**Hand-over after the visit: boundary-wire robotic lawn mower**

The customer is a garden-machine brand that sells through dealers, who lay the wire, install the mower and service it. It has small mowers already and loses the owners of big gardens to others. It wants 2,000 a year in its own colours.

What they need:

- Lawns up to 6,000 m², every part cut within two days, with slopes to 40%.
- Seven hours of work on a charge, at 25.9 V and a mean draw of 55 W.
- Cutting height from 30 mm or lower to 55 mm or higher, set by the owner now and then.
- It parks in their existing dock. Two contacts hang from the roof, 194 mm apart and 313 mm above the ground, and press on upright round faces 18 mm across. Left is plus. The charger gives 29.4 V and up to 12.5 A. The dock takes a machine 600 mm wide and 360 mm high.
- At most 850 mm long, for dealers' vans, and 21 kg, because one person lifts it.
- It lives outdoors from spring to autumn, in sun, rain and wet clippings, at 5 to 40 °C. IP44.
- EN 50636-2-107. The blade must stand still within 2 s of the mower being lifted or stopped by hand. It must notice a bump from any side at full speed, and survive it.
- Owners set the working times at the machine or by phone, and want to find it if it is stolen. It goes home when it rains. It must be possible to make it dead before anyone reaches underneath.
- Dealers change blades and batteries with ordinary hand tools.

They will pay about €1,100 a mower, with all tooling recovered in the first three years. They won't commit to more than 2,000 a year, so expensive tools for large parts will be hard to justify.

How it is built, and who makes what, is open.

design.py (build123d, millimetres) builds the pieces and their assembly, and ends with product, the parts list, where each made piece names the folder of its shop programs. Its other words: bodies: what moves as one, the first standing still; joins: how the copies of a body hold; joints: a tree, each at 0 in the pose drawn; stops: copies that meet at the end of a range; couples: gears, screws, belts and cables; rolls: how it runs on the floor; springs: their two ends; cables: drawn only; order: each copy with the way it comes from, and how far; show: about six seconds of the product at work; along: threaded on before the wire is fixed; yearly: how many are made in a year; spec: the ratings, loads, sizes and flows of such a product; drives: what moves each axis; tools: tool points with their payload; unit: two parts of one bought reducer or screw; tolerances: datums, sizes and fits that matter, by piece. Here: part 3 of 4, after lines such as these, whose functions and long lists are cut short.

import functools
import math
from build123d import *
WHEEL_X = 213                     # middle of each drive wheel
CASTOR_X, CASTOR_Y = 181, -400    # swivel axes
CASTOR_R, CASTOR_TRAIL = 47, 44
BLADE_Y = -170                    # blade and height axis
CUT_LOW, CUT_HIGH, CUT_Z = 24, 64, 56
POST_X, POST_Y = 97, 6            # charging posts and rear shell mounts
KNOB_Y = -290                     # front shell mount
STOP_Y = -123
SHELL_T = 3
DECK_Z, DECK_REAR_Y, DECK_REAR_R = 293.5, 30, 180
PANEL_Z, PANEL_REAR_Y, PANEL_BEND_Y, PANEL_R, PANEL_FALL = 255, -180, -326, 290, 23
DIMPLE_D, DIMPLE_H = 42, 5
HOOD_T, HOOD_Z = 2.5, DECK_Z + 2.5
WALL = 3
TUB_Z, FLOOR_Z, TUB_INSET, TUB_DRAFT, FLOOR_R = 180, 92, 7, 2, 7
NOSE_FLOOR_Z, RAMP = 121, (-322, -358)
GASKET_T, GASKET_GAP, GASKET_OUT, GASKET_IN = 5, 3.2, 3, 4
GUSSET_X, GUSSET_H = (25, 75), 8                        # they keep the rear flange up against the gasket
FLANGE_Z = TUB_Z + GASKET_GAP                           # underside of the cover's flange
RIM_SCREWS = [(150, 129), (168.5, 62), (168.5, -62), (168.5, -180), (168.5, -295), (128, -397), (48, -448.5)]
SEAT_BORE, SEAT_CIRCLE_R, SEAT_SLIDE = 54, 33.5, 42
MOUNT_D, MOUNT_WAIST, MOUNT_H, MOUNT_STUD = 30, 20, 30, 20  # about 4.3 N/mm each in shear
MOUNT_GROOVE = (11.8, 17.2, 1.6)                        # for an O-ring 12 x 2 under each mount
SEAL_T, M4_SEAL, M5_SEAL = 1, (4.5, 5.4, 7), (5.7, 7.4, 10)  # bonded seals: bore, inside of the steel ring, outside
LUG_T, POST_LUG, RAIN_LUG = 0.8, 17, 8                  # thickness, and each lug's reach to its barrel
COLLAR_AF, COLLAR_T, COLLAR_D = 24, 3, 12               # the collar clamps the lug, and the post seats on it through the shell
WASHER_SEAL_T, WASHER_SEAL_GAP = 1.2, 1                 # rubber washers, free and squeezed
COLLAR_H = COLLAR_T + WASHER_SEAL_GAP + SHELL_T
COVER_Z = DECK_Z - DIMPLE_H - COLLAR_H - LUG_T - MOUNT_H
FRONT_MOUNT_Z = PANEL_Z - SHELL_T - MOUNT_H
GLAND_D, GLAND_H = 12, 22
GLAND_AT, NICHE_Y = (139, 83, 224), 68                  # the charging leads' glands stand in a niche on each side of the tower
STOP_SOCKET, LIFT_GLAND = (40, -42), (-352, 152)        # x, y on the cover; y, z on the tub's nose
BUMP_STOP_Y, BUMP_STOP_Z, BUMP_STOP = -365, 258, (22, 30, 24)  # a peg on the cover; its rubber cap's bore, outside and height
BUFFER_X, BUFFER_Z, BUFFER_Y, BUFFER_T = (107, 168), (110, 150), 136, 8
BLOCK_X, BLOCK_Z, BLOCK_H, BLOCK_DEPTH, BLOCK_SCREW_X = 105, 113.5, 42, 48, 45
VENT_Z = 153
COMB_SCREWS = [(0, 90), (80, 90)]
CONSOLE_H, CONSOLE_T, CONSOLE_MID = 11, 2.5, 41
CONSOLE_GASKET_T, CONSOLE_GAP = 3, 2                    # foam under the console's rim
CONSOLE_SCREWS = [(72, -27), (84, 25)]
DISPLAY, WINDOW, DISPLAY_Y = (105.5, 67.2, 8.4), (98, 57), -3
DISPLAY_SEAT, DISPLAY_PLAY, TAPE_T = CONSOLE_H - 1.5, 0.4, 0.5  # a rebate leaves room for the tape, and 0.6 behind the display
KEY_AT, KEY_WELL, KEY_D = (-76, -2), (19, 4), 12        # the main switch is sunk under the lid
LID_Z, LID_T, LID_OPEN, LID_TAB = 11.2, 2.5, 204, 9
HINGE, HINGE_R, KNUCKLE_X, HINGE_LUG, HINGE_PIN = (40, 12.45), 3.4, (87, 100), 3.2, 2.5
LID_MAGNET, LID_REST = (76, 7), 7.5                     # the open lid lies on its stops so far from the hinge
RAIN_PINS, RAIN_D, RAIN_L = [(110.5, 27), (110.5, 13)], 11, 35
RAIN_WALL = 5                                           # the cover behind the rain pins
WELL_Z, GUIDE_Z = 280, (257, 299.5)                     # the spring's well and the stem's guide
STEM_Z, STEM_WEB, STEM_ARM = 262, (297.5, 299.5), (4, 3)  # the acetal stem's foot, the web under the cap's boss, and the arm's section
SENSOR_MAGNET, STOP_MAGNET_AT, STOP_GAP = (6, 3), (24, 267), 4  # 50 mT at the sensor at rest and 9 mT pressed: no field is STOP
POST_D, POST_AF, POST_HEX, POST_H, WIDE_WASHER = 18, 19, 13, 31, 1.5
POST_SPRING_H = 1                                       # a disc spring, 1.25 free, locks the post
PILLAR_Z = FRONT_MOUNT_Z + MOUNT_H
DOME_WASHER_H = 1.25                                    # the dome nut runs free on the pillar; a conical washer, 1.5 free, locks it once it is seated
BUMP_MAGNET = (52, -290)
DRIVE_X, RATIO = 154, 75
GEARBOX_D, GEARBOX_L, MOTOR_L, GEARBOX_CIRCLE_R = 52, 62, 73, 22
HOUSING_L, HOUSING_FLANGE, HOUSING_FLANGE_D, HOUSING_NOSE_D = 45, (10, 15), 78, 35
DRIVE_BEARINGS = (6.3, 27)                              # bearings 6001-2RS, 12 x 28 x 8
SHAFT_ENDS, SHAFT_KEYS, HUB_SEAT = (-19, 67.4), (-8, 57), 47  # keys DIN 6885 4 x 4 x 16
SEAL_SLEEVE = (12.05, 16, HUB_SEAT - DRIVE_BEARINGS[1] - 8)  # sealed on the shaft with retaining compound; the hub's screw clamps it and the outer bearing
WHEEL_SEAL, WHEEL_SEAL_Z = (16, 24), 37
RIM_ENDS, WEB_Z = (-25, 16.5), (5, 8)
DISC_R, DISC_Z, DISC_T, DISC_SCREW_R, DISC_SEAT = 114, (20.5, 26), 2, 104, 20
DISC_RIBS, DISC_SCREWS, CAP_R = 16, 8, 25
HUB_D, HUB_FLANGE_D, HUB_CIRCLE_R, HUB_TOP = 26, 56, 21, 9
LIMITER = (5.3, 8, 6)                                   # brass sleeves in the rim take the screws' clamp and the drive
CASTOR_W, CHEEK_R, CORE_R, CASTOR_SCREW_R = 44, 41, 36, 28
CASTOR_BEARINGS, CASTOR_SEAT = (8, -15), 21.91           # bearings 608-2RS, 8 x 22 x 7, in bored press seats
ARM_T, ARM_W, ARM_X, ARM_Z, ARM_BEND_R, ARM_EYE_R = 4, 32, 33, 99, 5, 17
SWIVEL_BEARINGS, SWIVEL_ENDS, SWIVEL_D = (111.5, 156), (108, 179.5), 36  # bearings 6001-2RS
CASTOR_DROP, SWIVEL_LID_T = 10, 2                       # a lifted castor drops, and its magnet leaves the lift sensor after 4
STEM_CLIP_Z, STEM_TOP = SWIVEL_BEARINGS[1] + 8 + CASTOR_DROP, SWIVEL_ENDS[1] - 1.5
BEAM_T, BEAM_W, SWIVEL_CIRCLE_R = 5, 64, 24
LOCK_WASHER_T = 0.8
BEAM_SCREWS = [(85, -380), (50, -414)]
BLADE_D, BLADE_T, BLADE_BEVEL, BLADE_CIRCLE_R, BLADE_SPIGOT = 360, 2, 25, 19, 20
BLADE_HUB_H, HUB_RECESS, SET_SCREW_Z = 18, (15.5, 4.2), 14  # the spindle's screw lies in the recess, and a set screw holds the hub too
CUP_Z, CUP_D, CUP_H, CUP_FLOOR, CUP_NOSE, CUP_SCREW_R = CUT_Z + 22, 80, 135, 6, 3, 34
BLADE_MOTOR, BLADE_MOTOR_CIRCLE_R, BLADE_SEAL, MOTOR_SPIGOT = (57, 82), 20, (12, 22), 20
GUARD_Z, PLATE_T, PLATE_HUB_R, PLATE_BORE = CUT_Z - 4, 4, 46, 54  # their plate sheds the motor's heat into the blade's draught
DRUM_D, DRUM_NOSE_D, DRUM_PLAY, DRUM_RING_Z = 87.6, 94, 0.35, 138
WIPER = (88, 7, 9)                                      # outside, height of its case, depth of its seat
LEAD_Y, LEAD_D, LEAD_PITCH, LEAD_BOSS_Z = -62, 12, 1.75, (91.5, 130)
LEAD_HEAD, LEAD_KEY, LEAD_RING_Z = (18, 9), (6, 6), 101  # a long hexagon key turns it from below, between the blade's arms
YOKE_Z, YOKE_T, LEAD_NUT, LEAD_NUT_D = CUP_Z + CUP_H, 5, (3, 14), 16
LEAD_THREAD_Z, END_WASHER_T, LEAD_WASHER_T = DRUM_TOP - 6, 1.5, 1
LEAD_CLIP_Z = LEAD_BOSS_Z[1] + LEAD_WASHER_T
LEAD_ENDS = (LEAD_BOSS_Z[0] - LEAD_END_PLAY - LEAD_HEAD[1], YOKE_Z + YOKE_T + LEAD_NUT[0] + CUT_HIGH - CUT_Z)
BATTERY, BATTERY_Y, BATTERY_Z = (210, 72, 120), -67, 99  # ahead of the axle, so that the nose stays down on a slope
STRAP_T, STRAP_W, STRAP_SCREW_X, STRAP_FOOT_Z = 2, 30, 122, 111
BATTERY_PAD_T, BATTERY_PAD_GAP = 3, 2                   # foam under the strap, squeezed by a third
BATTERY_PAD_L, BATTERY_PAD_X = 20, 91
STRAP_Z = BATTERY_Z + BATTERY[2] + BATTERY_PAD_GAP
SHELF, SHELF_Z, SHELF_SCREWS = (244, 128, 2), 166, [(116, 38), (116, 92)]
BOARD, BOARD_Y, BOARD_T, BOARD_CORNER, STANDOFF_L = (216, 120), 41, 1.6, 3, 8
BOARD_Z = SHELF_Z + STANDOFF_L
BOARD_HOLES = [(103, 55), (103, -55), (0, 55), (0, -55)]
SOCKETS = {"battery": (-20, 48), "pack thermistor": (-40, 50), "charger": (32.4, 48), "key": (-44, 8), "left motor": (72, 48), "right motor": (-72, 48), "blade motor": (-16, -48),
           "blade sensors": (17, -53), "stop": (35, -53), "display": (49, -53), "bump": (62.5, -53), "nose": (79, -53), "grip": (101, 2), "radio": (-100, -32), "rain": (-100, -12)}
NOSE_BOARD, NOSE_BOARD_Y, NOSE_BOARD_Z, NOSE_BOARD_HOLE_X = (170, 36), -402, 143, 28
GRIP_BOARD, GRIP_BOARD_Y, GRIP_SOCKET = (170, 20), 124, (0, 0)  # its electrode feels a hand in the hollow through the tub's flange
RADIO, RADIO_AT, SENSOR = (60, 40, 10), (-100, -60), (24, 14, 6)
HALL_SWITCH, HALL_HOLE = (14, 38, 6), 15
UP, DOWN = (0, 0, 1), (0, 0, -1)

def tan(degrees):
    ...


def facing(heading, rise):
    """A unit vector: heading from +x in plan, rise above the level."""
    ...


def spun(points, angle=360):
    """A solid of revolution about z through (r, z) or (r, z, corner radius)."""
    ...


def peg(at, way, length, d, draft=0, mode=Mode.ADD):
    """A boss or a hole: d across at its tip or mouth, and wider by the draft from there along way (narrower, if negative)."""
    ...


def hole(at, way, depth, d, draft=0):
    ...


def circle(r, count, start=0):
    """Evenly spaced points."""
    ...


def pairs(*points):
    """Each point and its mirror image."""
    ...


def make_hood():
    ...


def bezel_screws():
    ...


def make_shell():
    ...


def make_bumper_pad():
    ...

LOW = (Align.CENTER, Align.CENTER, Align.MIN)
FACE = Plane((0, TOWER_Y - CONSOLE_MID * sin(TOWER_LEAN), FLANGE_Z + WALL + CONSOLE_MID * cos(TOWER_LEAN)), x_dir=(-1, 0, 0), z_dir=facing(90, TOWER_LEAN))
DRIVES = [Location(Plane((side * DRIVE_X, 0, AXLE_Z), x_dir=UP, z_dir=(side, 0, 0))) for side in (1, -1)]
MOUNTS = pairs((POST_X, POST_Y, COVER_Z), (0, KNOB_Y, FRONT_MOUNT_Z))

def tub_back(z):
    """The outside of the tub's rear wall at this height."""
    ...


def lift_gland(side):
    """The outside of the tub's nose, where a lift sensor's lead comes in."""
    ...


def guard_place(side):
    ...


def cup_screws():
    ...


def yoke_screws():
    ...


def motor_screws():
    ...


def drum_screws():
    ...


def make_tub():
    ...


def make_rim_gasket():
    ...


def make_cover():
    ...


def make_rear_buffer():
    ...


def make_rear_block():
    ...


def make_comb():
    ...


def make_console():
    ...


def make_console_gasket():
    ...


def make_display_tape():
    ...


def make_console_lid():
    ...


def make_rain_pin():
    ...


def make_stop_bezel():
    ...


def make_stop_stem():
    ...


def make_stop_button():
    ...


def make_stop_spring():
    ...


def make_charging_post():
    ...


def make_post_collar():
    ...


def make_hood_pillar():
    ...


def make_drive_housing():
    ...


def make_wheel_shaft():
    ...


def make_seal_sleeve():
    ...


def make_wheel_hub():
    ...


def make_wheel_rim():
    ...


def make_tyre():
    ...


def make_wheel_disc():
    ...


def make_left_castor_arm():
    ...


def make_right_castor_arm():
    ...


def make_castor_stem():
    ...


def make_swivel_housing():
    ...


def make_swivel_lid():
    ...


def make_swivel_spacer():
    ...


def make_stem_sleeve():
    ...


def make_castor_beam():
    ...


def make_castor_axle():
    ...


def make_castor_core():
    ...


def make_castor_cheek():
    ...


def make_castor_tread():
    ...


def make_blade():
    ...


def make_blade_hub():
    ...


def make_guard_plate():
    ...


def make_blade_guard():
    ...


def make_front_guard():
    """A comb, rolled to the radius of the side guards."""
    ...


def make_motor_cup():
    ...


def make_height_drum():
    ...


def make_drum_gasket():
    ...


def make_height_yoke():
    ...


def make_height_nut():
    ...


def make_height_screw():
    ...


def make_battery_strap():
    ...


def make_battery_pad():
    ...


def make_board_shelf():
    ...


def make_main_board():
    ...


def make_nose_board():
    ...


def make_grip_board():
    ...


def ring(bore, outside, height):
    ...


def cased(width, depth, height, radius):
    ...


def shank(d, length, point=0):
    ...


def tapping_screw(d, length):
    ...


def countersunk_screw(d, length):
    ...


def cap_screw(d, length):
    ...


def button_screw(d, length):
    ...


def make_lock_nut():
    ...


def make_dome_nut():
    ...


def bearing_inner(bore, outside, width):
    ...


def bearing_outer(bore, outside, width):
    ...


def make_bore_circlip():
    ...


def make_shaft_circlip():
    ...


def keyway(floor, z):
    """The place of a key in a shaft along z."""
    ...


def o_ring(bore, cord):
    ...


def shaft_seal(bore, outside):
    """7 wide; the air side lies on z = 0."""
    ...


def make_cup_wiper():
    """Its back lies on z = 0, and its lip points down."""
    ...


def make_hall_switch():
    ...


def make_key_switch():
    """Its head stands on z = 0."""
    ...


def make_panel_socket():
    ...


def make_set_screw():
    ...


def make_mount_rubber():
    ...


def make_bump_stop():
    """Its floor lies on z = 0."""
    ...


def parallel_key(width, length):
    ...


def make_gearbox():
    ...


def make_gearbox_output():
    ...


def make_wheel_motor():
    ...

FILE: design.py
def make_wheel_rotor():
    z0, z1 = -GEARBOX_L - MOTOR_L, -GEARBOX_L
    return spun([(0, z0 + 5), (3, z0 + 5), (3, z0 + 14.1), (14, z0 + 14.1), (14, z1 - 8.1), (3, z1 - 8.1), (3, z1 + 12), (0, z1 + 12)])


def make_blade_motor():
    r, h = BLADE_MOTOR[0] / 2, BLADE_MOTOR[1]
    with BuildPart() as part:
        add(spun([(6.1, -1.5), (MOTOR_SPIGOT / 2 - 0.05, -1.5), (MOTOR_SPIGOT / 2 - 0.05, 0), (r - 1, 0), (r, 1), (r, h - 2), (r - 2, h), (0, h), (0, h - 4), (6.1, h - 4), (6.1, h - 14), (16.5, h - 14), (16.5, 12), (6.1, 12)]))
        with Locations(*motor_screws()):
            hole((0, 0, 0), UP, 8, 4)
    return part.part


BLADE_SHAFT_END = CUT_Z + HUB_RECESS[1] + 0.4 - CUP_Z - CUP_FLOOR
BLADE_KEY_Z = BLADE_SHAFT_END + 6.7


def make_blade_rotor():
    h, end, shoulder = BLADE_MOTOR[1], BLADE_SHAFT_END, CUT_Z + BLADE_HUB_H - CUP_Z - CUP_FLOOR
    with BuildPart() as part:
        add(spun([(0, end), (4.5, end), (4.99, end + 0.5), (4.99, shoulder), (6, shoulder), (6, 12.1), (16, 12.1), (16, h - 14.1), (6, h - 14.1), (6, h - 5), (0, h - 5)]))
        with BuildSketch(keyway(3.2, BLADE_KEY_Z)):
            SlotOverall(10, 3)
        extrude(amount=3, mode=Mode.SUBTRACT)
        hole((0, 0, end), UP, 11, 4)
    return part.part


def make_mount_plate():
    return spun([(0, 2), (MOUNT_D / 2 - 0.3, 2), (MOUNT_D / 2 - 0.3, 0), *shank(8, MOUNT_STUD)])


def ring_lug(stud, reach, barrel):
    """The ring lies from z = 0 up, the barrel above it, and the wire leaves along +x."""
    with BuildPart() as part:
        with BuildSketch():
            Circle(stud / 2 + 2.5 if stud < 8 else 9)
            Rectangle(reach + 1, 0.85 * barrel, align=(Align.MIN, Align.CENTER))
            Circle(stud / 2 + 0.2, mode=Mode.SUBTRACT)
        extrude(amount=LUG_T)
        peg((reach, 0, barrel / 2), (1, 0, 0), 9, barrel - 0.02)
    return part.part


def hexagon(across, height):
    with BuildPart() as part:
        with BuildSketch():
            RegularPolygon(across / 2, 6, major_radius=False)
        extrude(amount=height)
    return part.part


def make_gland():
    r = GLAND_D / 2
    with BuildPart() as part:
        add(hexagon(15, 3.5))
        add(spun([(0, -8), (r, -8), (r, 5.5), (8.4, 5.5), (8.4, 16), (7.9, 17), (r, GLAND_H), (0, GLAND_H)]))
        hole((0, 0, -8), UP, GLAND_H + 8, 3.6)
    return part.part


def panel_nut(across, height):
    with BuildPart() as part:
        add(hexagon(across, height))
        hole((0, 0, 0), UP, height, GLAND_D)
    return part.part


def seal_lip(bore, web, _):
    """The rubber of a bonded seal, as it stands before it is squeezed."""
    r, w, lip = bore / 2, web / 2 - 0.01, 0.15
    a, b = r + (w - r) / 4, (r + w) / 2
    return spun([(r, 0.3 * SEAL_T), (a, -lip), (b, -lip), (w, 0), (w, SEAL_T), (b, SEAL_T + lip), (a, SEAL_T + lip), (r, 0.7 * SEAL_T)])


def make_post_spring():
    return spun([(8, 0), (8, 0.9), (4.1, POST_SPRING_H), (4.1, POST_SPRING_H - 0.9)])


def make_dome_lock_washer():
    return spun([(8, 0), (8, 1), (5.25, DOME_WASHER_H), (5.25, DOME_WASHER_H - 1)])


def make_vent():
    return spun([(0, 4), (8.5, 4, 1.5), (8.5, 0), (6, 0), (6, -WALL), (6.5, -WALL), (5.4, -WALL - 3), (4.2, -WALL - 3), (4.2, 1), (0, 1)])


def make_display():
    with BuildPart() as part:
        Box(*DISPLAY, align=LOW)
    return part.part


def make_insert():
    return spun([(2.5, 0), (3, 0), (3, -8), (2.5, -8)])


def make_lock_washer():
    with BuildPart() as part:
        add(ring(8.4, 15, LOCK_WASHER_T))
        with PolarLocations(7.5, 18):
            Box(4, 0.5, 4, mode=Mode.SUBTRACT)
    return part.part


# ---- Places

SIDES, FLIP = (1, -1), Rot(180, 0, 0)
WHEELS = [drive * Pos(0, 0, WHEEL_X - DRIVE_X) for drive in DRIVES]
SWIVELS = [Pos(side * CASTOR_X, CASTOR_Y) * Rot(0, 0, 90 - 90 * side) for side in SIDES]
CASTORS = [Location(Plane((side * CASTOR_X, CASTOR_Y + CASTOR_TRAIL, CASTOR_R), x_dir=UP, z_dir=(side, 0, 0))) for side in SIDES]
PANEL, BACK = Location(FACE), Location(tub_back(BLOCK_Z))
CUTTER, LEAD, STOP = Pos(0, BLADE_Y), Pos(0, BLADE_Y + LEAD_Y), Pos(0, STOP_Y)
MOTOR_Z, POST_SEAT, INSIDE_Z = CUP_Z + CUP_FLOOR, DECK_Z - DIMPLE_H, COVER_Z - WALL
MOUNT_NUT_Z = -WALL - MOUNT_GROOVE[2]
BLOCK_SEALS = [BACK * Pos(side * BLOCK_SCREW_X, 0, -WALL) * FLIP for side in SIDES]
GEARBOX_SEALS = [drive * Pos(x, y, HOUSING_FLANGE[1]) for drive in DRIVES for x, y in circle(GEARBOX_CIRCLE_R, 4)]
MOTOR_SEALS = [CUTTER * Pos(x, y, CUP_Z) * FLIP for x, y in motor_screws()]
RAIN_SEALS, ON_SEAL = [PANEL * Pos(*p) for p in RAIN_PINS], Pos(0, 0, SEAL_T)
GLANDS = [*[Pos(*p) for p in pairs(GLAND_AT)], *[Location(lift_gland(side)) for side in SIDES]]
PORTS, ON_WASHER = [*GLANDS, Pos(*STOP_SOCKET, COVER_Z)], Pos(0, 0, WASHER_SEAL_GAP)
SQUEEZED = Pos(0, 0, (WASHER_SEAL_GAP - WASHER_SEAL_T) / 2)
COLLARS = [Pos(side * POST_X, POST_Y, POST_SEAT - COLLAR_H) for side in SIDES]
LIFT_SENSORS = [swivel * Pos(0, 0, SWIVEL_ENDS[1] + SWIVEL_LID_T) for swivel in SWIVELS]
STOP_SENSOR = STOP * Pos(STOP_MAGNET_AT[0], 0, STOP_MAGNET_AT[1] + STOP_GAP)
KEY = PANEL * Pos(*KEY_AT, CONSOLE_H - KEY_WELL[1])
BUFFER_MID = sum(BUFFER_Z) / 2
BUFFERS = [Location(Plane((side * sum(BUFFER_X) / 2, BUFFER_Y - 0.2 - (TUB_Z - 1 - BUFFER_MID) * tan(0.6), BUFFER_MID), x_dir=(-1, 0, 0), z_dir=facing(90, -0.6))) for side in SIDES]

if __name__ == "__main__":
    tapping, small_tapping = tapping_screw(4.2, 16), tapping_screw(2.9, 9.5)
    m4_button, m5_button, m5_cap = button_screw(4, 10), button_screw(5, 10), cap_screw(5, 12)
    m4_washer, m8_washer, lock_nut = ring(4.3, 15, END_WASHER_T), ring(8.4, 24, 2), make_lock_nut()
    inner, outer = bearing_inner(12, 28, 8), bearing_outer(12, 28, 8)
    castor_inner, castor_outer = bearing_inner(8, 22, 7), bearing_outer(8, 22, 7)
    bore_circlip, shaft_circlip, seal = make_bore_circlip(), make_shaft_circlip(), shaft_seal(*WHEEL_SEAL)
    buffer, guard, rain_pin, post = make_rear_buffer(), make_blade_guard(), make_rain_pin(), make_charging_post()
    housing, shaft, key, hub = make_drive_housing(), make_wheel_shaft(), parallel_key(4, 16), make_wheel_hub()
    gearbox, output, motor, rotor = make_gearbox(), make_gearbox_output(), make_wheel_motor(), make_wheel_rotor()
    rim, tyre, disc = make_wheel_rim(), make_tyre(), make_wheel_disc()
    swivel_housing, swivel_spacer, stem, axle = make_swivel_housing(), make_swivel_spacer(), make_castor_stem(), make_castor_axle()
    stem_sleeve, swivel_lid, seal_sleeve, collar = make_stem_sleeve(), make_swivel_lid(), make_seal_sleeve(), make_post_collar()
    hall_switch, magnet, lift_screw, sensor_screw = make_hall_switch(), ring(0, *SENSOR_MAGNET), button_screw(3, 16), tapping_screw(2.9, 13)
    limiter, wheel_screw, yoke_screw, washer_seal = ring(*LIMITER), cap_screw(5, 16), cap_screw(4, 10), ring(GLAND_D, 17, WASHER_SEAL_T)
    collar_seal = ring(COLLAR_D, COLLAR_AF, WASHER_SEAL_T)
    core, cheek, tread, cheek_screw = make_castor_core(), make_castor_cheek(), make_castor_tread(), countersunk_screw(3, 16)
    plate, rubber, mount_ring, lock_washer = make_mount_plate(), make_mount_rubber(), o_ring(12, 2), make_lock_washer()
    gearbox_screw, board_screw, axle_screw, standoff = cap_screw(4, 25), button_screw(3, 6), button_screw(8, 16), ring(3, 4.2, STANDOFF_L)
    m5_washer, hub_washer, wide_washer, sleeve = ring(5.3, 10, 1), ring(5.3, 15, 1), ring(8.4, 40, WIDE_WASHER), ring(8.2, 11, 16)
    post_lug, rain_lug, hinge_pin, lid_magnet = ring_lug(8, POST_LUG, 4), ring_lug(5, RAIN_LUG, 3.4), ring(0, HINGE_PIN, 20), ring(0, 18, 2)
    housing_ring, sensor, insert, battery_pad = o_ring(50, 2), cased(*SENSOR, 1), make_insert(), make_battery_pad()
    m4_seal, m4_lip, m5_seal, m5_lip = ring(*M4_SEAL[1:], SEAL_T), seal_lip(*M4_SEAL), ring(*M5_SEAL[1:], SEAL_T), seal_lip(*M5_SEAL)
    motor_screw, wall_screw, gland, gland_nut, post_spring = button_screw(4, 12), button_screw(5, 12), make_gland(), panel_nut(18, 5), make_post_spring()

    assembly = Compound(children=[
        Pos(0, 0, 0) * make_tub(),  # Tub-1
        Location(tub_back(VENT_Z)) * make_vent(),  # Vent-1
        BACK * make_rear_block(),  # Rear block-1
        *[BACK * Pos(side * BLOCK_SCREW_X, 0) * FLIP * insert for side in SIDES],  # Block insert
        *[place * m5_seal for place in BLOCK_SEALS],  # Block seal ring
        *[place * m5_lip for place in BLOCK_SEALS],  # Block seal lip
        *[place * ON_SEAL * wall_screw for place in BLOCK_SEALS],  # Block screw
        *[place * buffer for place in BUFFERS],  # Rear buffer
        Pos(0, 0, 0) * make_comb(),  # Comb-1
        *[Pos(x, y, FLOOR_Z - WALL) * FLIP * tapping for x, y in pairs(*COMB_SCREWS)],  # Comb screw

        *[drive * housing for drive in DRIVES],  # Drive housing
        *[drive * Pos(0, 0, 5) * housing_ring for drive in DRIVES],  # Housing O-ring
        *[drive * Pos(x, y, HOUSING_FLANGE[1]) * tapping for drive in DRIVES for x, y in circle(SEAT_CIRCLE_R, 4, 45)],  # Housing screw
        *[drive * gearbox for drive in DRIVES],  # Gearbox
        *[drive * output for drive in DRIVES],  # Gearbox carrier
        *[drive * motor for drive in DRIVES],  # Wheel motor
        *[drive * rotor for drive in DRIVES],  # Wheel rotor
        *[place * m4_seal for place in GEARBOX_SEALS],  # Gearbox seal ring
        *[place * m4_lip for place in GEARBOX_SEALS],  # Gearbox seal lip
        *[place * ON_SEAL * gearbox_screw for place in GEARBOX_SEALS],  # Gearbox screw
        *[drive * shaft for drive in DRIVES],  # Wheel shaft
        *[drive * Location(keyway(3.5, z)) * key for drive in DRIVES for z in SHAFT_KEYS],  # Shaft key
        *[drive * Pos(0, 0, z) * inner for drive in DRIVES for z in DRIVE_BEARINGS],  # Drive bearing inner
        *[drive * Pos(0, 0, z) * outer for drive in DRIVES for z in DRIVE_BEARINGS],  # Drive bearing outer
        *[drive * Pos(0, 0, DRIVE_BEARINGS[0] - 1.2) * bore_circlip for drive in DRIVES],  # Housing circlip
        *[drive * Pos(0, 0, WHEEL_SEAL_Z + 7) * FLIP * seal for drive in DRIVES],  # Wheel seal
        *[drive * Pos(0, 0, HUB_SEAT - SEAL_SLEEVE[2]) * seal_sleeve for drive in DRIVES],  # Seal sleeve

        *[wheel * hub for wheel in WHEELS],  # Wheel hub
        *[wheel * Pos(0, 0, HUB_TOP) * hub_washer for wheel in WHEELS],  # Hub washer
        *[wheel * Pos(0, 0, HUB_TOP + 1) * m5_cap for wheel in WHEELS],  # Hub screw
        *[wheel * rim for wheel in WHEELS],  # Wheel rim
        *[wheel * Pos(x, y, WEB_Z[0]) * limiter for wheel in WHEELS for x, y in circle(HUB_CIRCLE_R, 4, 45)],  # Wheel sleeve
        *[wheel * Pos(x, y, WEB_Z[0] + LIMITER[2]) * m5_washer for wheel in WHEELS for x, y in circle(HUB_CIRCLE_R, 4, 45)],  # Wheel washer
        *[wheel * Pos(x, y, WEB_Z[0] + LIMITER[2] + 1) * wheel_screw for wheel in WHEELS for x, y in circle(HUB_CIRCLE_R, 4, 45)],  # Wheel screw
        *[wheel * tyre for wheel in WHEELS],  # Tyre
        *[wheel * disc for wheel in WHEELS],  # Wheel disc
        *[wheel * Pos(x, y, DISC_SEAT + DISC_T) * small_tapping for wheel in WHEELS for x, y in circle(DISC_SCREW_R, DISC_SCREWS)],  # Disc screw

        Pos(0, CASTOR_Y, NOSE_FLOOR_Z - BEAM_T) * make_castor_beam(),  # Castor beam-1
        *[Pos(x, y, NOSE_FLOOR_Z - BEAM_T) * FLIP * tapping for x, y in pairs(*BEAM_SCREWS)],  # Beam screw
        *[swivel * swivel_housing for swivel in SWIVELS],  # Swivel housing
        *[swivel * Pos(x, y, NOSE_FLOOR_Z) * m5_cap for swivel in SWIVELS for x, y in circle(SWIVEL_CIRCLE_R, 3)],  # Swivel screw
        *[swivel * Pos(0, 0, z) * inner for swivel in SWIVELS for z in SWIVEL_BEARINGS],  # Swivel bearing inner
        *[swivel * Pos(0, 0, z) * outer for swivel in SWIVELS for z in SWIVEL_BEARINGS],  # Swivel bearing outer
        *[swivel * Pos(0, 0, SWIVEL_BEARINGS[0] + 8) * swivel_spacer for swivel in SWIVELS],  # Swivel spacer
        *[swivel * Pos(0, 0, SWIVEL_BEARINGS[0] + 8) * stem_sleeve for swivel in SWIVELS],  # Stem sleeve
        *[swivel * Pos(0, 0, SWIVEL_BEARINGS[0] - 1.2) * bore_circlip for swivel in SWIVELS],  # Swivel circlip
        *[swivel * stem for swivel in SWIVELS],  # Castor stem
        *[swivel * Pos(0, 0, STEM_CLIP_Z) * shaft_circlip for swivel in SWIVELS],  # Stem circlip
        *[swivel * Pos(0, 0, STEM_TOP - SENSOR_MAGNET[1]) * magnet for swivel in SWIVELS],  # Lift magnet
        *[swivel * Pos(0, 0, SWIVEL_ENDS[1]) * swivel_lid for swivel in SWIVELS],  # Swivel lid
        *[place * hall_switch for place in LIFT_SENSORS],  # Lift sensor
        *[place * Pos(0, side * HALL_HOLE, HALL_SWITCH[2]) * lift_screw for place in LIFT_SENSORS for side in SIDES],  # Lift sensor screw
        Pos(CASTOR_X, CASTOR_Y) * make_left_castor_arm(),  # Left castor arm-1
        Pos(-CASTOR_X, CASTOR_Y) * make_right_castor_arm(),  # Right castor arm-1
        *[castor * axle for castor in CASTORS],  # Castor axle
        *[castor * Pos(0, 0, ARM_X + ARM_T) * m8_washer for castor in CASTORS],  # Axle washer
        *[castor * Pos(0, 0, ARM_X + ARM_T + 2) * lock_washer for castor in CASTORS],  # Axle lock washer
        *[castor * Pos(0, 0, ARM_X + ARM_T + 2 + LOCK_WASHER_T) * axle_screw for castor in CASTORS],  # Axle screw
        *[castor * Pos(0, 0, z) * castor_inner for castor in CASTORS for z in CASTOR_BEARINGS],  # Castor bearing inner
        *[castor * Pos(0, 0, z) * castor_outer for castor in CASTORS for z in CASTOR_BEARINGS],  # Castor bearing outer
        *[castor * Pos(0, 0, -CASTOR_BEARINGS[0]) * sleeve for castor in CASTORS],  # Axle sleeve
        *[castor * Pos(0, 0, CASTOR_BEARINGS[1]) * FLIP * lock_nut for castor in CASTORS],  # Axle nut
        *[castor * core for castor in CASTORS],  # Castor core
        *[castor * tread for castor in CASTORS],  # Castor tread
        *[castor * cheek for castor in CASTORS],  # Castor cheek
        *[castor * Pos(x, y, CASTOR_W / 2) * cheek_screw for castor in CASTORS for x, y in circle(CASTOR_SCREW_R, 4, 45)],  # Cheek screw

        CUTTER * make_height_drum(),  # Height drum-1
        CUTTER * Pos(0, 0, FLOOR_Z + WALL - 0.25) * make_drum_gasket(),  # Drum gasket-1
        *[CUTTER * Pos(x, y, FLOOR_Z) * FLIP * tapping for x, y in drum_screws()],  # Drum screw
        CUTTER * Pos(0, 0, DRUM_RING_Z) * o_ring(CUP_D, 2.5),  # Cup O-ring-1
        CUTTER * Pos(0, 0, FLOOR_Z + WIPER[2]) * make_cup_wiper(),  # Cup wiper-1
        LEAD * make_height_screw(),  # Height screw-1
        LEAD * Pos(0, 0, LEAD_RING_Z) * o_ring(9.5, 1.5),  # Height O-ring-1
        LEAD * Pos(0, 0, LEAD_BOSS_Z[1]) * ring(LEAD_D + 0.1, 18, LEAD_WASHER_T),  # Height washer-1
        LEAD * Pos(0, 0, LEAD_CLIP_Z) * shaft_circlip,  # Height circlip-1
        LEAD * Pos(0, 0, LEAD_ENDS[1]) * m4_washer,  # End washer-1
        LEAD * Pos(0, 0, LEAD_ENDS[1] + END_WASHER_T) * m4_button,  # End screw-1
        LEAD * Pos(0, 0, YOKE_Z + YOKE_T) * FLIP * make_height_nut(),  # Height nut-1
        CUTTER * Pos(0, 0, YOKE_Z) * make_height_yoke(),  # Height yoke-1
        *[CUTTER * Pos(x, y, YOKE_Z + YOKE_T) * yoke_screw for x, y in yoke_screws()],  # Yoke screw
        CUTTER * Pos(0, 0, CUP_Z) * make_motor_cup(),  # Motor cup-1
        CUTTER * Pos(0, 0, CUP_Z - CUP_NOSE) * shaft_seal(*BLADE_SEAL),  # Blade seal-1
        CUTTER * Pos(0, 0, CUP_Z - PLATE_T) * make_guard_plate(),  # Guard plate-1
        *[guard_place(side) * guard for side in SIDES],  # Blade guard
        CUTTER * make_front_guard(),  # Front guard-1
        *[CUTTER * Pos(x, y, CUP_Z - PLATE_T) * FLIP * m4_button for x, y in cup_screws()],  # Guard screw
        CUTTER * Pos(0, 0, MOTOR_Z) * make_blade_motor(),  # Blade motor-1
        CUTTER * Pos(0, 0, MOTOR_Z) * make_blade_rotor(),  # Blade rotor-1
        *[place * m4_seal for place in MOTOR_SEALS],  # Motor seal ring
        *[place * m4_lip for place in MOTOR_SEALS],  # Motor seal lip
        *[place * ON_SEAL * motor_screw for place in MOTOR_SEALS],  # Motor screw
        CUTTER * Location(keyway(3.2, MOTOR_Z + BLADE_KEY_Z)) * parallel_key(3, 10),  # Blade key-1
        CUTTER * Pos(0, 0, CUT_Z) * make_blade_hub(),  # Blade hub-1
        CUTTER * Pos(0, 0, CUT_Z + HUB_RECESS[1]) * FLIP * m4_washer,  # Spindle washer-1
        CUTTER * Pos(0, 0, CUT_Z + HUB_RECESS[1] - END_WASHER_T) * FLIP * m4_button,  # Spindle screw-1
        CUTTER * Pos(0, -10.99, CUT_Z + SET_SCREW_Z) * Rot(90, 0, 0) * make_set_screw(),  # Hub set screw-1
        CUTTER * Pos(0, 0, CUT_Z) * make_blade(),  # Blade-1
        *[CUTTER * Pos(x, y, CUT_Z) * FLIP * m5_button for x, y in circle(BLADE_CIRCLE_R, 4, 45)],  # Blade screw

        Pos(0, BATTERY_Y, BATTERY_Z) * cased(*BATTERY, 3),  # Battery-1
        *[Pos(side * BATTERY_PAD_X, BATTERY_Y, STRAP_Z - (BATTERY_PAD_T + BATTERY_PAD_GAP) / 2) * battery_pad for side in SIDES],  # Battery pad
        Pos(0, BATTERY_Y) * make_battery_strap(),  # Battery strap-1
        *[Pos(side * STRAP_SCREW_X, BATTERY_Y, STRAP_FOOT_Z + STRAP_T) * tapping for side in SIDES],  # Strap screw
        Pos(0, BOARD_Y, SHELF_Z) * make_board_shelf(),  # Board shelf-1
        *[Pos(x, y, SHELF_Z + SHELF[2]) * tapping for x, y in pairs(*SHELF_SCREWS)],  # Shelf screw
        *[Pos(x, BOARD_Y + y, SHELF_Z) * standoff for x, y in pairs(*BOARD_HOLES)],  # Standoff
        Pos(0, BOARD_Y, BOARD_Z) * make_main_board(),  # Main board-1
        *[Pos(x, BOARD_Y + y, BOARD_Z + BOARD_T) * board_screw for x, y in pairs(*BOARD_HOLES)],  # Board screw
        Pos(0, NOSE_BOARD_Y, NOSE_BOARD_Z) * make_nose_board(),  # Nose board-1
        *[Pos(side * NOSE_BOARD_HOLE_X, NOSE_BOARD_Y, NOSE_BOARD_Z + BOARD_T) * small_tapping for side in SIDES],  # Nose screw
        Pos(0, GRIP_BOARD_Y, TUB_Z) * make_grip_board(),  # Grip board-1
        *[Pos(side * GUSSET_X[1], GRIP_BOARD_Y, TUB_Z + BOARD_T) * small_tapping for side in SIDES],  # Grip screw

        Pos(0, 0, TUB_Z - (GASKET_T - GASKET_GAP) / 2) * make_rim_gasket(),  # Rim gasket-1
        Pos(0, 0, 0) * make_cover(),  # Cover-1
        *[Pos(x, y, FLANGE_Z + WALL) * tapping for x, y in pairs(*RIM_SCREWS)],  # Cover screw
        *[place * ON_WASHER * gland for place in GLANDS],  # Cable gland
        PORTS[-1] * ON_WASHER * make_panel_socket(),  # Stop socket-1
        *[place * SQUEEZED * washer_seal for place in PORTS],  # Gland seal
        *[place * Pos(0, 0, -WALL) * FLIP * gland_nut for place in PORTS],  # Gland nut
        Pos(0, BUMP_STOP_Y, BUMP_STOP_Z) * make_bump_stop(),  # Bump stop-1
        Pos(*RADIO_AT, INSIDE_Z) * FLIP * cased(*RADIO, 1.5),  # Radio module-1
        Pos(*BUMP_MAGNET, FRONT_MOUNT_Z - WALL) * FLIP * sensor,  # Bump sensor-1
        PANEL * Pos(0, 0, (CONSOLE_GAP - CONSOLE_GASKET_T) / 2) * make_console_gasket(),  # Console gasket-1
        PANEL * make_console(),  # Console-1
        *[PANEL * Pos(x, y, -WALL) * FLIP * small_tapping for x, y in pairs(*CONSOLE_SCREWS)],  # Console screw
        PANEL * Pos(0, DISPLAY_Y, DISPLAY_SEAT - TAPE_T) * make_display_tape(),  # Display tape-1
        PANEL * Pos(0, DISPLAY_Y, DISPLAY_SEAT - TAPE_T - DISPLAY[2]) * make_display(),  # Display-1
        KEY * make_key_switch(),  # Main switch-1
        KEY * Pos(0, 0, -CONSOLE_T) * FLIP * panel_nut(14, 2.5),  # Switch nut-1
        PANEL * make_console_lid(),  # Console lid-1
        *[PANEL * Pos(side * (sum(KNUCKLE_X) / 2 - 10), *HINGE) * Rot(0, side * 90, 0) * hinge_pin for side in SIDES],  # Hinge pin
        *[PANEL * Pos(*LID_MAGNET, z) * lid_magnet for z in (LID_Z, CONSOLE_H - CONSOLE_T - 2)],  # Lid magnet
        *[place * m5_seal for place in RAIN_SEALS],  # Rain seal ring
        *[place * m5_lip for place in RAIN_SEALS],  # Rain seal lip
        *[place * ON_SEAL * rain_pin for place in RAIN_SEALS],  # Rain pin
        *[PANEL * Pos(*p, -RAIN_WALL) * Rot(0, 180, 0) * rain_lug for p in RAIN_PINS],  # Rain lug
        *[PANEL * Pos(*p, -RAIN_WALL - LUG_T) * FLIP * wall_screw for p in RAIN_PINS],  # Rain screw
        STOP * make_stop_bezel(),  # Stop bezel-1
        *[Pos(x, y, DECK_Z - SHELL_T) * FLIP * small_tapping for x, y in bezel_screws()],  # Bezel screw
        STOP_SENSOR * hall_switch,  # Stop sensor-1
        *[STOP_SENSOR * Pos(0, side * HALL_HOLE) * FLIP * sensor_screw for side in SIDES],  # Stop sensor screw
        STOP * make_stop_button(),  # Stop button-1
        STOP * make_stop_stem(),  # Stop stem-1
        STOP * Pos(0, 0, STEM_WEB[0]) * FLIP * small_tapping,  # Button screw-1
        STOP * Pos(0, 0, WELL_Z) * make_stop_spring(),  # Stop spring-1
        STOP * Pos(STOP_MAGNET_AT[0], 0, STOP_MAGNET_AT[1] - SENSOR_MAGNET[1]) * magnet,  # Stop magnet-1

        *[Pos(*p) * Pos(0, 0, -MOUNT_GROOVE[2] / 2) * mount_ring for p in MOUNTS],  # Mount O-ring
        *[Pos(*p) * plate for p in MOUNTS],  # Mount foot
        *[Pos(*p) * Pos(0, 0, 2) * rubber for p in MOUNTS],  # Mount rubber
        *[Pos(*p) * Pos(0, 0, MOUNT_H) * FLIP * plate for p in MOUNTS],  # Mount head
        *[Pos(*p) * Pos(0, 0, MOUNT_NUT_Z) * FLIP * m8_washer for p in MOUNTS],  # Mount washer

        *[Pos(*p) * Pos(0, 0, MOUNT_NUT_Z - 2) * FLIP * lock_nut for p in MOUNTS],  # Mount nut
        *[place * Rot(0, 0, 90 + 90 * side) * FLIP * post_lug for place, side in zip(COLLARS, SIDES)],  # Post lug
        *[place * collar for place in COLLARS],  # Post collar
        *[place * Pos(0, 0, COLLAR_T) * SQUEEZED * collar_seal for place in COLLARS],  # Collar seal
        Pos(0, 0, 0) * make_shell(),  # Shell-1
        Pos(0, 0, 0) * make_bumper_pad(),  # Bumper pad-1
        Pos(*BUMP_MAGNET, PANEL_Z - SHELL_T - 10) * ring(0, 18, 10),  # Bump magnet-1
        *[Pos(side * POST_X, POST_Y, POST_SEAT) * wide_washer for side in SIDES],  # Post washer
        *[Pos(side * POST_X, POST_Y, POST_SEAT + WIDE_WASHER) * post_spring for side in SIDES],  # Post spring
        *[Pos(side * POST_X, POST_Y, POST_SEAT + WIDE_WASHER + POST_SPRING_H) * post for side in SIDES],  # Charging post
        Pos(0, KNOB_Y, PILLAR_Z) * make_hood_pillar(),  # Hood pillar-1
        Pos(0, 0, 0) * make_hood(),  # Hood-1
        Pos(0, KNOB_Y, HOOD_Z) * ring(10.5, 40, WIDE_WASHER),  # Hood washer-1
        Pos(0, KNOB_Y, HOOD_Z + WIDE_WASHER) * make_dome_lock_washer(),  # Dome lock washer-1
        Pos(0, KNOB_Y, HOOD_Z + WIDE_WASHER + DOME_WASHER_H) * make_dome_nut(),  # Dome nut-1
    ])


# ---- The product


def copies(name, count):
    return [f"{name}-{n + 1}" for n in range(count)]


def on_side(n, name, each=1):
    """The copies of a piece on the left (1) or the right (2)."""
    return copies(name, 2 * each)[(n - 1) * each:n * each]


def made(name, material, finish, **more):
    return {name: {"folder": name.lower().replace(" ", "_"), "material": material, "finish": finish, **more}}


def bought(what, *names, **more):
    return {name: {"bought": what, **more} for name in names}


def thread(male, d, start, end, pitch=None):
    return {"male": male, "d": d, "pitch": pitch or {4: 0.7, 5: 0.8, 8: 1.25, 12: LEAD_PITCH}[d], "from": list(start), "to": list(end)}


def put(what, way=UP, travel=60, **more):
    return {"put": [what] if isinstance(what, str) else what, "from": list(way), "travel": travel, **more}


def seals(name, numbers, way):
    return [put([f"{name} seal ring-{n}", f"{name} seal lip-{n}"], way, 30) for n in numbers]


def sealed_screws(name, numbers, way, travel):
    """Each screw goes in with its seal on it: the seal's lip grips the shank."""
    return [step for n in numbers for step in (
        {"group": f"{name.lower()} screw {n}", "steps": [put(f"{name} screw-{n}"), *seals(name, [n], -Vector(way))]}, put(f"@{name.lower()} screw {n}", way, travel))]


def port_steps(n, name, way):
    """A gland or socket goes in from outside with its seal on it."""
    return [{"group": f"port {n}", "steps": [put(name), put(f"Gland seal-{n}", -Vector(way), 12)]}, put(f"@port {n}", way, 15), put(f"Gland nut-{n}", -Vector(way), 12)]


def joint(name, kind, on, moves, at, axis, **more):
    return {"name": name, "type": kind, "on": on, "moves": moves, "at": list(at), "axis": list(axis), **more}


def cable(d, finish, *points):
    """Each point is (place, direction) on the chassis, or (body, place, direction)."""
    return {"d": d, "finish": finish, "through": [[p[0] if len(p) > 2 else "chassis", list(p[-2]), list(p[-1])] for p in points]}


def socket(name, aside=0):
    return (SOCKETS[name][0] + aside, BOARD_Y + SOCKETS[name][1], BOARD_Z + BOARD_T), DOWN


def on_panel(x, y, z):
    return tuple(FACE.from_local_coords((x, y, z)))


HANDS = [(1, "left", 1), (2, "right", -1)]
OUT, IN, BACKWARD = tuple(FACE.z_dir), tuple(-FACE.z_dir), facing(90, -TUB_DRAFT)
GEARMOTOR = "brushless motor 24 V 70 W 3100 rpm with Hall sensors and planetary gearbox 75:1, 52 mm, keyed 12 mm hollow output"
SPINDLE = "brushless motor 24 V 160 W 2500 rpm with Hall sensors, winding thermistor and two ball bearings, 57 mm, keyed shaft"
MOUNT = "waisted rubber buffer mount 30 x 30 M8, 40 Shore A, two stainless studs 20 mm"
BEARING_6001, BEARING_608 = "sealed ball bearing 6001-2RS, 12 x 28 x 8", "sealed ball bearing 608-2RS, 8 x 22 x 7"
BONDED_M4, BONDED_M5 = "self-centring bonded seal M4, 4.5 x 7 x 1, nitrile", "self-centring bonded seal M5, 5.7 x 10 x 1, nitrile"
BLACK, GREY, STEEL, ZINC = "#1c1c1e plastic", "#39464a plastic", "stainless steel", "zinc steel"
HEIGHT_RANGE = [CUT_LOW - CUT_Z, CUT_HIGH - CUT_Z]
HEIGHT_TURN = 360 / LEAD_PITCH                          # degrees of the key for each mm


def drive_steps(n, side):
    """Gearmotor and housing are screwed together on the bench, and go into the tub as one."""
    out, back = (side, 0, 0), (-side, 0, 0)
    a, b = ([f"Drive bearing {ring}-{k}" for ring in ("inner", "outer")] for k in (2 * n - 1, 2 * n))
    return [
        {"group": f"shaft {n}", "steps": [put(f"Wheel shaft-{n}"), put(a, back, 40), put(b, out, 50), put(f"Shaft key-{2 * n - 1}", UP, 10)]},
        {"group": f"drive {n}", "steps": [
            put(f"Drive housing-{n}"), put(f"@shaft {n}", back, 80), put(f"Housing circlip-{n}", back, 40), put(f"Seal sleeve-{n}", out, 40), put(f"Wheel seal-{n}", out, 40),
            put(f"Shaft key-{2 * n}", UP, 10), put(f"Housing O-ring-{n}", back, 40), put([f"{name}-{n}" for name in ("Gearbox", "Gearbox carrier", "Wheel motor", "Wheel rotor")], back, 30),
            *sealed_screws("Gearbox", range(4 * n - 3, 4 * n + 1), out, 60)]},
        put(f"@drive {n}", out, 165), put(on_side(n, "Housing screw", 4), out, 60)]


def wheel_steps(n, side):
    out = (side, 0, 0)
    return [{"group": f"rim {n}", "steps": [put(f"Wheel rim-{n}"), put(on_side(n, "Wheel sleeve", 4), out, 15)]},
            put(f"Wheel hub-{n}", out, 30), put(f"Hub washer-{n}", out, 10), put(f"Hub screw-{n}", out, 20), put(f"@rim {n}", out, 60), put(on_side(n, "Wheel washer", 4), out, 20),
            put(on_side(n, "Wheel screw", 4), out, 30), put(f"Tyre-{n}", out, 60), put(f"Wheel disc-{n}", out, 20), put(on_side(n, "Disc screw", DISC_SCREWS), out, 20)]


def castor_steps(n, hand, side):
    out, back = (side, 0, 0), (-side, 0, 0)
    (a, b), (low, high) = ([[f"{name} bearing {ring}-{k}" for ring in ("inner", "outer")] for k in (2 * n - 1, 2 * n)] for name in ("Castor", "Swivel"))
    return [
        {"group": f"castor wheel {n}", "steps": [
            put(f"Castor core-{n}"), put(a, out, 20), put(f"Axle sleeve-{n}", back, 35), put(b, back, 20), put(f"Castor tread-{n}", out, 50), put(f"Castor cheek-{n}", out, 20),
            put(on_side(n, "Cheek screw", 4), out, 30), put(f"Castor axle-{n}", out, 65), put(f"Axle nut-{n}", back, 20)]},
        {"group": f"fork {n}", "steps": [
            put(f"{hand.capitalize()} castor arm-1"), put(f"Castor stem-{n}", UP, 10), put(f"Lift magnet-{n}", UP, 10), put(f"@castor wheel {n}", back, 90), put(f"Axle washer-{n}", out, 10),
            put(f"Axle lock washer-{n}", out, 10), put(f"Axle screw-{n}", out, 20)]},
        {"group": f"castor {n}", "steps": [
            put(f"Swivel housing-{n}"), put(high, DOWN, 65), put(f"Swivel spacer-{n}", DOWN, 60), put(f"Stem sleeve-{n}", DOWN, 60), put(low, DOWN, 20),
            put(f"Swivel circlip-{n}", DOWN, 10), put(f"@fork {n}", DOWN, 80), put(f"Stem circlip-{n}", UP, 10)]}]


# Supply: one rail of 25.9 V (29.4 V at full charge) from the battery, 23 A at peak, 25 A at its fuse. Behind the main switch (socket "key"), a step-down converter makes 12 V, 1 A for
#   the gate drivers and the relay, a second one 5 V, 1.5 A for the display and the Hall sensors, and a regulator 3.3 V, 0.3 A for the controller and the small boards.
#   Ahead of the switch, a third converter makes 5 V, 0.5 A for the radio module alone, and a buffer keeps its serial line from feeding the controller.
#   With the key turned to off, relay and gate drivers have no supply, and the pack feeds only the radio module, which sleeps but for two minutes an hour.
# Charging: the posts take 29.4 V, 12.5 A from the dock through two 2.5 mm2 wires, a 20 A fuse, a shunt, and an ideal diode with a switch (socket "charger"),
#   which the controller closes only while the pack's thermistor ("pack thermistor") reads 0 to 45 C, and opens when the current has fallen.
# Wheel motors: a three-phase bridge each, 4 A at peak; three 0.75 mm2 phases and five Hall wires in one cable (sockets "left motor", "right motor"). They brake by their bridges.
# Blade motor: a three-phase bridge, 15 A at peak; three 1.5 mm2 phases (socket "blade motor", two 23 A contacts each), Hall wires and thermistor ("blade sensors") in a slack loop.
# Stop: the button takes its magnet away from the stop sensor (panel socket on the cover, then socket "stop"), which drops the 30 A relay that feeds all three bridges;
#   so does a lost magnet, a loose sensor or a broken lead. A flip-flop keeps the relay down until the mower is started again. The motors brake into the pack through a diode.
#   A 1k resistor fills the bridges' capacitors; before each start the controller loads their rail and sees it sag, or else the contact has welded.
# Sensors that stop the blade: a lift sensor over each castor's stem (through the nose board), the grip board over the hand hollow ("grip"), tilt on the main board.
# Other sensors: bump by a three-axis Hall sensor under the shell's magnet ("bump"), rain pins ("rain"), two boundary coils on the nose board ("nose").
# Display ("display") and radio module ("radio"): 5 V and a serial line each. Every lead ends in a keyed plug, and no two kinds of lead have the same one.
product = {
    "name": "Robotic lawn mower",
    "yearly": 2000,
    "pieces": {
        **made("Shell", "ASA", GREY), **made("Hood", "ABS", "#d0d3d5 paint"), **made("Bumper pad", "rubber EPDM", "black rubber"),
        **made("Tub", "ABS", BLACK), **made("Cover", "ABS", BLACK), **made("Rim gasket", "foam", "black foam"), **made("Rear block", "ABS", "#3b3937 plastic"),
        **made("Rear buffer", "rubber EPDM", "black rubber"), **made("Comb", "PP", BLACK),
        **made("Guard plate", "aluminium 5052-H32", "#3a3a3c paint"), **made("Blade guard", "aluminium 5052-H32", "#3a3a3c paint"),
        **made("Front guard", "aluminium 5052-H32", "#3a3a3c paint"),
        **made("Console", "ABS", BLACK), **made("Console lid", "PC", "#141416 plastic"), **made("Console gasket", "foam", "black foam"), **made("Display tape", "foam", "black foam"),
        **made("Rain pin", "stainless steel 303", STEEL, threads=[thread(False, 5, (0, 0, 0), (0, 0, 10))]),
        **made("Stop bezel", "ASA", GREY), **made("Stop button", "ASA", "#d42a35 plastic"), **made("Stop stem", "acetal (POM)", BLACK), **made("Stop spring", "stainless steel 304", STEEL),
        **made("Charging post", "stainless steel 303", STEEL), **made("Post collar", "stainless steel 303", STEEL), **made("Hood pillar", "aluminium 6061-T6", "aluminium"),
        **made("Drive housing", "aluminium 6061-T6", "black anodised aluminium"), **made("Wheel shaft", "stainless steel 303", STEEL), **made("Wheel hub", "aluminium 6061-T6", "aluminium"),
        **made("Wheel rim", "PP", BLACK), **made("Tyre", "rubber", "#2b2b2c rubber"), **made("Wheel disc", "PP", "#38393b plastic"),
        **made("Castor beam", "aluminium 5052-H32", "aluminium"), **made("Swivel housing", "aluminium 6061-T6", "aluminium"), **made("Swivel spacer", "aluminium 6061-T6", "aluminium"),
        **made("Stem sleeve", "aluminium 6061-T6", "aluminium"), **made("Swivel lid", "aluminium 5052-H32", "aluminium"), **made("Seal sleeve", "stainless steel 303", STEEL),
        **made("Castor stem", "stainless steel 304", STEEL), **made("Left castor arm", "stainless steel 304", STEEL), **made("Right castor arm", "stainless steel 304", STEEL),
        **made("Castor axle", "stainless steel 303", STEEL), **made("Castor core", "PA6-GF30", BLACK), **made("Castor cheek", "PA6-GF30", BLACK), **made("Castor tread", "rubber", "black rubber"),
        **made("Height drum", "acetal (POM)", BLACK), **made("Drum gasket", "foam", "black foam"), **made("Motor cup", "aluminium A380", "dark grey anodised aluminium"), **made("Height yoke", "aluminium 5052-H32", "aluminium"),
        **made("Height screw", "stainless steel 303", STEEL, threads=[thread(True, LEAD_D, (0, 0, LEAD_ENDS[1]), (0, 0, LEAD_THREAD_Z))]),
        **made("Height nut", "brass C360", "brass", threads=[thread(False, LEAD_D, (0, 0, -LEAD_NUT[0]), (0, 0, LEAD_NUT[1] - LEAD_NUT[0]))]),
        **made("Blade hub", "aluminium 6061-T6", "aluminium"), **made("Blade", "stainless steel 420", STEEL),
        **made("Battery strap", "aluminium 5052-H32", "aluminium"), **made("Battery pad", "foam", "black foam"), **made("Board shelf", "aluminium 5052-H32", "aluminium"),
        **made("Main board", "FR4", "green"), **made("Nose board", "FR4", "green"), **made("Grip board", "FR4", "green"),

        **bought(GEARMOTOR, "Gearbox", material="steel", finish="blackened steel", grams=380,
                 threads=[thread(False, 4, (x, y, 0), (x, y, -12)) for x, y in circle(GEARBOX_CIRCLE_R, 4)]),
        **bought(GEARMOTOR, "Gearbox carrier", material="steel", finish="bright steel", grams=300),
        **bought(GEARMOTOR, "Wheel motor", material="steel", finish="black paint", grams=430),
        **bought(GEARMOTOR, "Wheel rotor", material="steel", finish="bright steel", grams=190),
        **bought(SPINDLE, "Blade motor", material="steel", finish="black paint", grams=750,
                 threads=[thread(False, 4, (x, y, 0), (x, y, 8)) for x, y in motor_screws()]),
        **bought(SPINDLE, "Blade rotor", material="steel", finish="bright steel", grams=370, threads=[thread(False, 4, (0, 0, BLADE_SHAFT_END), (0, 0, BLADE_SHAFT_END + 11))]),
        **bought("lithium-ion battery pack 25.9 V 21 Ah with protection board, thermistor and 30 A fuse", "Battery", material="lithium-ion cells", finish="#2f5fa8 plastic", grams=3300),
        **bought("touch display module 4.3 inch, 5 V 1.5 W, serial", "Display", material="glass", finish="#5b8fb5 plastic", grams=70),
        **bought("GNSS, mobile network and Bluetooth radio module with antennas, 5 V 2 W, 10 mW asleep", "Radio module", material="ABS", finish="grey plastic", grams=30),
        **bought("potted Hall switch 3 to 24 V with lead, IP67, sourcing output, on over 30 mT and off under 20 mT", "Stop sensor", "Lift sensor", material="ABS", finish="black plastic", grams=6),
        **bought("key switch 12 mm, IP67 with its seal, off-on, 30 V 2 A, key drawn in both positions", "Main switch", material="zinc", finish="black paint", grams=14,
                 threads=[thread(True, KEY_D, (0, 0, 0), (0, 0, -12), 1)]),
        **bought("panel nut M12 x 1, 14 x 2.5", "Switch nut", material="brass", finish="nickel", grams=1.2, threads=[thread(False, KEY_D, (0, 0, 0), (0, 0, 2.5), 1)]),
        **bought("panel socket M8, 3 poles, IP67, with leads, fixing thread M12 x 1.5", "Stop socket", material="brass", finish="nickel", grams=12,
                 threads=[thread(True, GLAND_D, (0, 0, 0), (0, 0, -10), 1.5)]),
        **bought("potted three-axis Hall position sensor 5 V with lead, 5 to 130 mT, SENT output", "Bump sensor", material="ABS", finish="black plastic", grams=4),
        **bought(MOUNT, "Mount foot", "Mount head", material=STEEL, finish=STEEL, grams=18.4, threads=[thread(True, 8, (0, 0, 0), (0, 0, -MOUNT_STUD))]),
        **bought(MOUNT, "Mount rubber", material="rubber, 40 shore a", finish="black rubber", grams=13, flexible=True),
        **bought("rubber end cap for 22 mm tube, 30 x 24, EPDM", "Bump stop", material="rubber EPDM", finish="black rubber", grams=10),
        **bought("rubber sealing washer 12 x 17 x 1.2, EPDM", "Gland seal", material="rubber EPDM", finish="black rubber", grams=0.2),
        **bought("rubber sealing washer 12 x 24 x 1.2, EPDM", "Collar seal", material="rubber EPDM", finish="black rubber", grams=0.5),
        **bought("press-in rod wiper 80 x 88 x 7, nbr", "Cup wiper", material="rubber NBR", finish="black rubber", grams=18),
        **bought("knurled compression limiter M5, 5.3 x 8 x 6", "Wheel sleeve", material="brass", finish="brass", grams=1.4),
        **bought("shim washer DIN 988 12 x 18 x 1", "Height washer", material=STEEL, finish=STEEL, grams=1.1),
        **bought(BEARING_6001, "Drive bearing inner", "Swivel bearing inner", material="steel", finish="bright steel", grams=7),
        **bought(BEARING_6001, "Drive bearing outer", "Swivel bearing outer", material="steel", finish="bright steel", grams=15),
        **bought(BEARING_608, "Castor bearing inner", material="steel", finish="bright steel", grams=3.5),
        **bought(BEARING_608, "Castor bearing outer", material="steel", finish="bright steel", grams=8.5),
        **bought(BONDED_M4, "Gearbox seal ring", "Motor seal ring", material=STEEL, finish=STEEL, grams=0.12),
        **bought(BONDED_M4, "Gearbox seal lip", "Motor seal lip", material="rubber", finish="black rubber", grams=0.01),
        **bought(BONDED_M5, "Block seal ring", "Rain seal ring", material=STEEL, finish=STEEL, grams=0.28),
        **bought(BONDED_M5, "Block seal lip", "Rain seal lip", material="rubber", finish="black rubber", grams=0.02),
        **bought("rotary shaft seal 12 x 22 x 7, type AS, nbr", "Blade seal", material="rubber", finish="black rubber", grams=4.1),
        **bought("rotary shaft seal 16 x 24 x 7, type AS, nbr", "Wheel seal", material="rubber", finish="black rubber", grams=4),
        **bought("bore circlip DIN 472 28 x 1.2, groove 29.4 x 1.3", "Housing circlip", "Swivel circlip", material="spring steel", finish="blackened steel", grams=1.8),
        **bought("shaft circlip DIN 471 12 x 1, groove 11.5 x 1.1", "Height circlip", "Stem circlip", material="spring steel", finish="blackened steel", grams=0.5),
        **bought("parallel key DIN6885 A 4 x 4 x 16, steel C45", "Shaft key", material="steel C45", finish="bright steel", grams=1.9),
        **bought("parallel key DIN6885 A 3 x 3 x 10, steel C45", "Blade key", material="steel C45", finish="bright steel", grams=0.7),
        **bought("ORING 50x2", "Housing O-ring"), **bought("ORING 80x2.5", "Cup O-ring"), **bought("ORING 9.5x1.5", "Height O-ring"), **bought("ORING 12x2", "Mount O-ring"),
        **bought("TAPPING 4.2x16", *[f"{name} screw" for name in ("Comb", "Housing", "Beam", "Drum", "Strap", "Shelf", "Cover")], finish=STEEL),
        **bought("TAPPING 2.9x9.5", "Disc screw", finish="blackened steel"), **bought("TAPPING 2.9x9.5", "Nose screw", "Grip screw", "Console screw"),
        **bought("TAPPING 2.9x9.5", "Bezel screw", "Button screw", finish=STEEL), **bought("TAPPING 2.9x13", "Stop sensor screw", finish=STEEL),
        **bought("ISO4762 M5x16 with thread lock", "Wheel screw", finish=STEEL), **bought("ISO4762 M4x10 with thread lock", "Yoke screw", finish=STEEL),
        **bought("ISO7380 M3x16 with nylon patch", "Lift sensor screw", finish=STEEL), **bought("ISO4026 M4x6 with thread lock", "Hub set screw", finish=STEEL),
        **bought("WOOD 3x16", "Cheek screw", finish=STEEL),    # a countersunk thread-forming screw for plastics
        **bought("ISO4762 M4x25 with thread lock", "Gearbox screw", finish=STEEL), **bought("ISO4762 M5x12 with thread lock", "Hub screw", "Swivel screw", finish=STEEL),
        **bought("ISO7380 M3x6 with thread lock", "Board screw"), **bought("ISO7380 M4x10 with thread lock", "End screw", "Spindle screw", "Guard screw", finish=STEEL),
        **bought("ISO7380 M4x12 with thread lock", "Motor screw", finish=STEEL),
        **bought("ISO7380 M5x12 with nylon patch", "Block screw", "Rain screw", finish=STEEL), **bought("ISO7380 M5x10 with thread lock", "Blade screw", finish=STEEL),
        **bought("ISO7380 M8x16", "Axle screw", finish=STEEL), **bought("ISO7040 M8", "Axle nut", "Mount nut", finish=STEEL), **bought("DIN1587 M10", "Dome nut", finish=STEEL),
        **bought("ISO7089 M5", "Wheel washer"), **bought("INSERT M5x8", "Block insert"), **bought("STANDOFF M3x8", "Standoff"),
        **bought("grooved pin ISO 8745 2.5 x 20, stainless", "Hinge pin", material=STEEL, finish=STEEL, grams=0.8),
        **bought("disc spring DIN 2093 A, 16 x 8.2 x 0.9, 1010 N, stainless", "Post spring", material=STEEL, finish=STEEL, grams=1.05),
        **bought("serrated conical lock washer M10, 10.5 x 16 x 1, stainless", "Dome lock washer", material=STEEL, finish=STEEL, grams=0.9),
        **bought("penny washer M4, 15 x 1.5", "End washer", "Spindle washer", material=STEEL, finish=STEEL, grams=1.9),
        **bought("large washer ISO7093 M5, 15 x 1", "Hub washer", material=STEEL, finish=STEEL, grams=1.2),
        **bought("large washer ISO7093 M8, 24 x 2", "Axle washer", "Mount washer", material=STEEL, finish=STEEL, grams=6.2),
        **bought("penny washer M8, 40 x 1.5", "Post washer", material=STEEL, finish=STEEL, grams=14),
        **bought("penny washer M10, 40 x 1.5", "Hood washer", material=STEEL, finish=STEEL, grams=14),
        **bought("serrated lock washer DIN 6798 A M8, 15 x 0.8", "Axle lock washer", material=STEEL, finish=STEEL, grams=0.7),
        **bought("bearing spacer sleeve 8.2 x 11 x 16", "Axle sleeve", material="steel", finish=ZINC, grams=5.3),
        **bought("MAGNET 18x2", "Lid magnet"), **bought("MAGNET 18x10", "Bump magnet"), **bought("MAGNET 6x3", "Stop magnet", "Lift magnet"),
        **bought("crimp ring terminal M8, 2.5 mm2", "Post lug", material="copper, tinned", finish="tin", grams=3),
        **bought("crimp ring terminal M5, 0.5 mm2", "Rain lug", material="copper, tinned", finish="tin", grams=1),
        **bought("GLAND M12", "Cable gland"),
        **bought("nylon locknut M12 x 1.5 for a cable gland, 18 x 5", "Gland nut", material="PA6", finish="grey plastic", grams=1, threads=[thread(False, GLAND_D, (0, 0, 0), (0, 0, 5), 1.5)]),
        **bought("snap-in membrane vent for a 12 mm hole, IP67", "Vent", material="TPE", finish="black plastic", grams=1.2),
    },
    "bodies": {
        "chassis": ["Tub-1"],
        "shell": ["Shell-1", "Hood-1", "Bumper pad-1", "Bump magnet-1", "Hood pillar-1", "Hood washer-1", "Dome lock washer-1", "Dome nut-1", *copies("Mount head", 3), *copies("Post lug", 2),
                  *copies("Post washer", 2), *copies("Post spring", 2), *copies("Charging post", 2), *copies("Post collar", 2), *copies("Collar seal", 2),
                  "Stop bezel-1", "Stop sensor-1", *copies("Bezel screw", 3), *copies("Stop sensor screw", 2)],
        **{f"{hand} wheel": [*[f"{name}-{n}" for name in ("Wheel shaft", "Gearbox carrier", "Seal sleeve", "Wheel hub", "Hub washer", "Hub screw", "Wheel rim", "Tyre", "Wheel disc")],
                             *on_side(n, "Shaft key", 2), *on_side(n, "Drive bearing inner", 2), *on_side(n, "Wheel washer", 4), *on_side(n, "Wheel screw", 4),
                             *on_side(n, "Wheel sleeve", 4), *on_side(n, "Disc screw", DISC_SCREWS)] for n, hand, _ in HANDS},
        **{f"{hand} rotor": [f"Wheel rotor-{n}"] for n, hand, _ in HANDS},
        **{f"{hand} swivel rings": [f"Stem sleeve-{n}", *on_side(n, "Swivel bearing inner", 2)] for n, hand, _ in HANDS},
        **{f"{hand} fork": [f"{hand.capitalize()} castor arm-1", *on_side(n, "Castor bearing inner", 2),
                            *[f"{name}-{n}" for name in ("Castor stem", "Lift magnet", "Stem circlip", "Castor axle", "Axle washer", "Axle lock washer", "Axle screw", "Axle sleeve", "Axle nut")]]
           for n, hand, _ in HANDS},
        **{f"{hand} castor": [f"Castor core-{n}", f"Castor tread-{n}", f"Castor cheek-{n}", *on_side(n, "Cheek screw", 4), *on_side(n, "Castor bearing outer", 2)] for n, hand, _ in HANDS},
        "cutter": ["Motor cup-1", "Blade seal-1", "Blade motor-1", "Height yoke-1", "Height nut-1", *copies("Yoke screw", 4), "Guard plate-1", "Front guard-1", *copies("Blade guard", 2), *copies("Guard screw", 4),
                   *[name for part in ("screw", "seal ring", "seal lip") for name in copies(f"Motor {part}", 4)]],
        "blade": ["Blade rotor-1", "Blade key-1", "Blade hub-1", "Spindle washer-1", "Spindle screw-1", "Hub set screw-1", "Blade-1", *copies("Blade screw", 4)],
        "height screw": ["Height screw-1", "Height O-ring-1", "Height washer-1", "Height circlip-1", "End washer-1", "End screw-1"],
        "lid": ["Console lid-1", "Lid magnet-1"],
        "button": ["Stop button-1", "Stop stem-1", "Button screw-1", "Stop magnet-1"],
    },
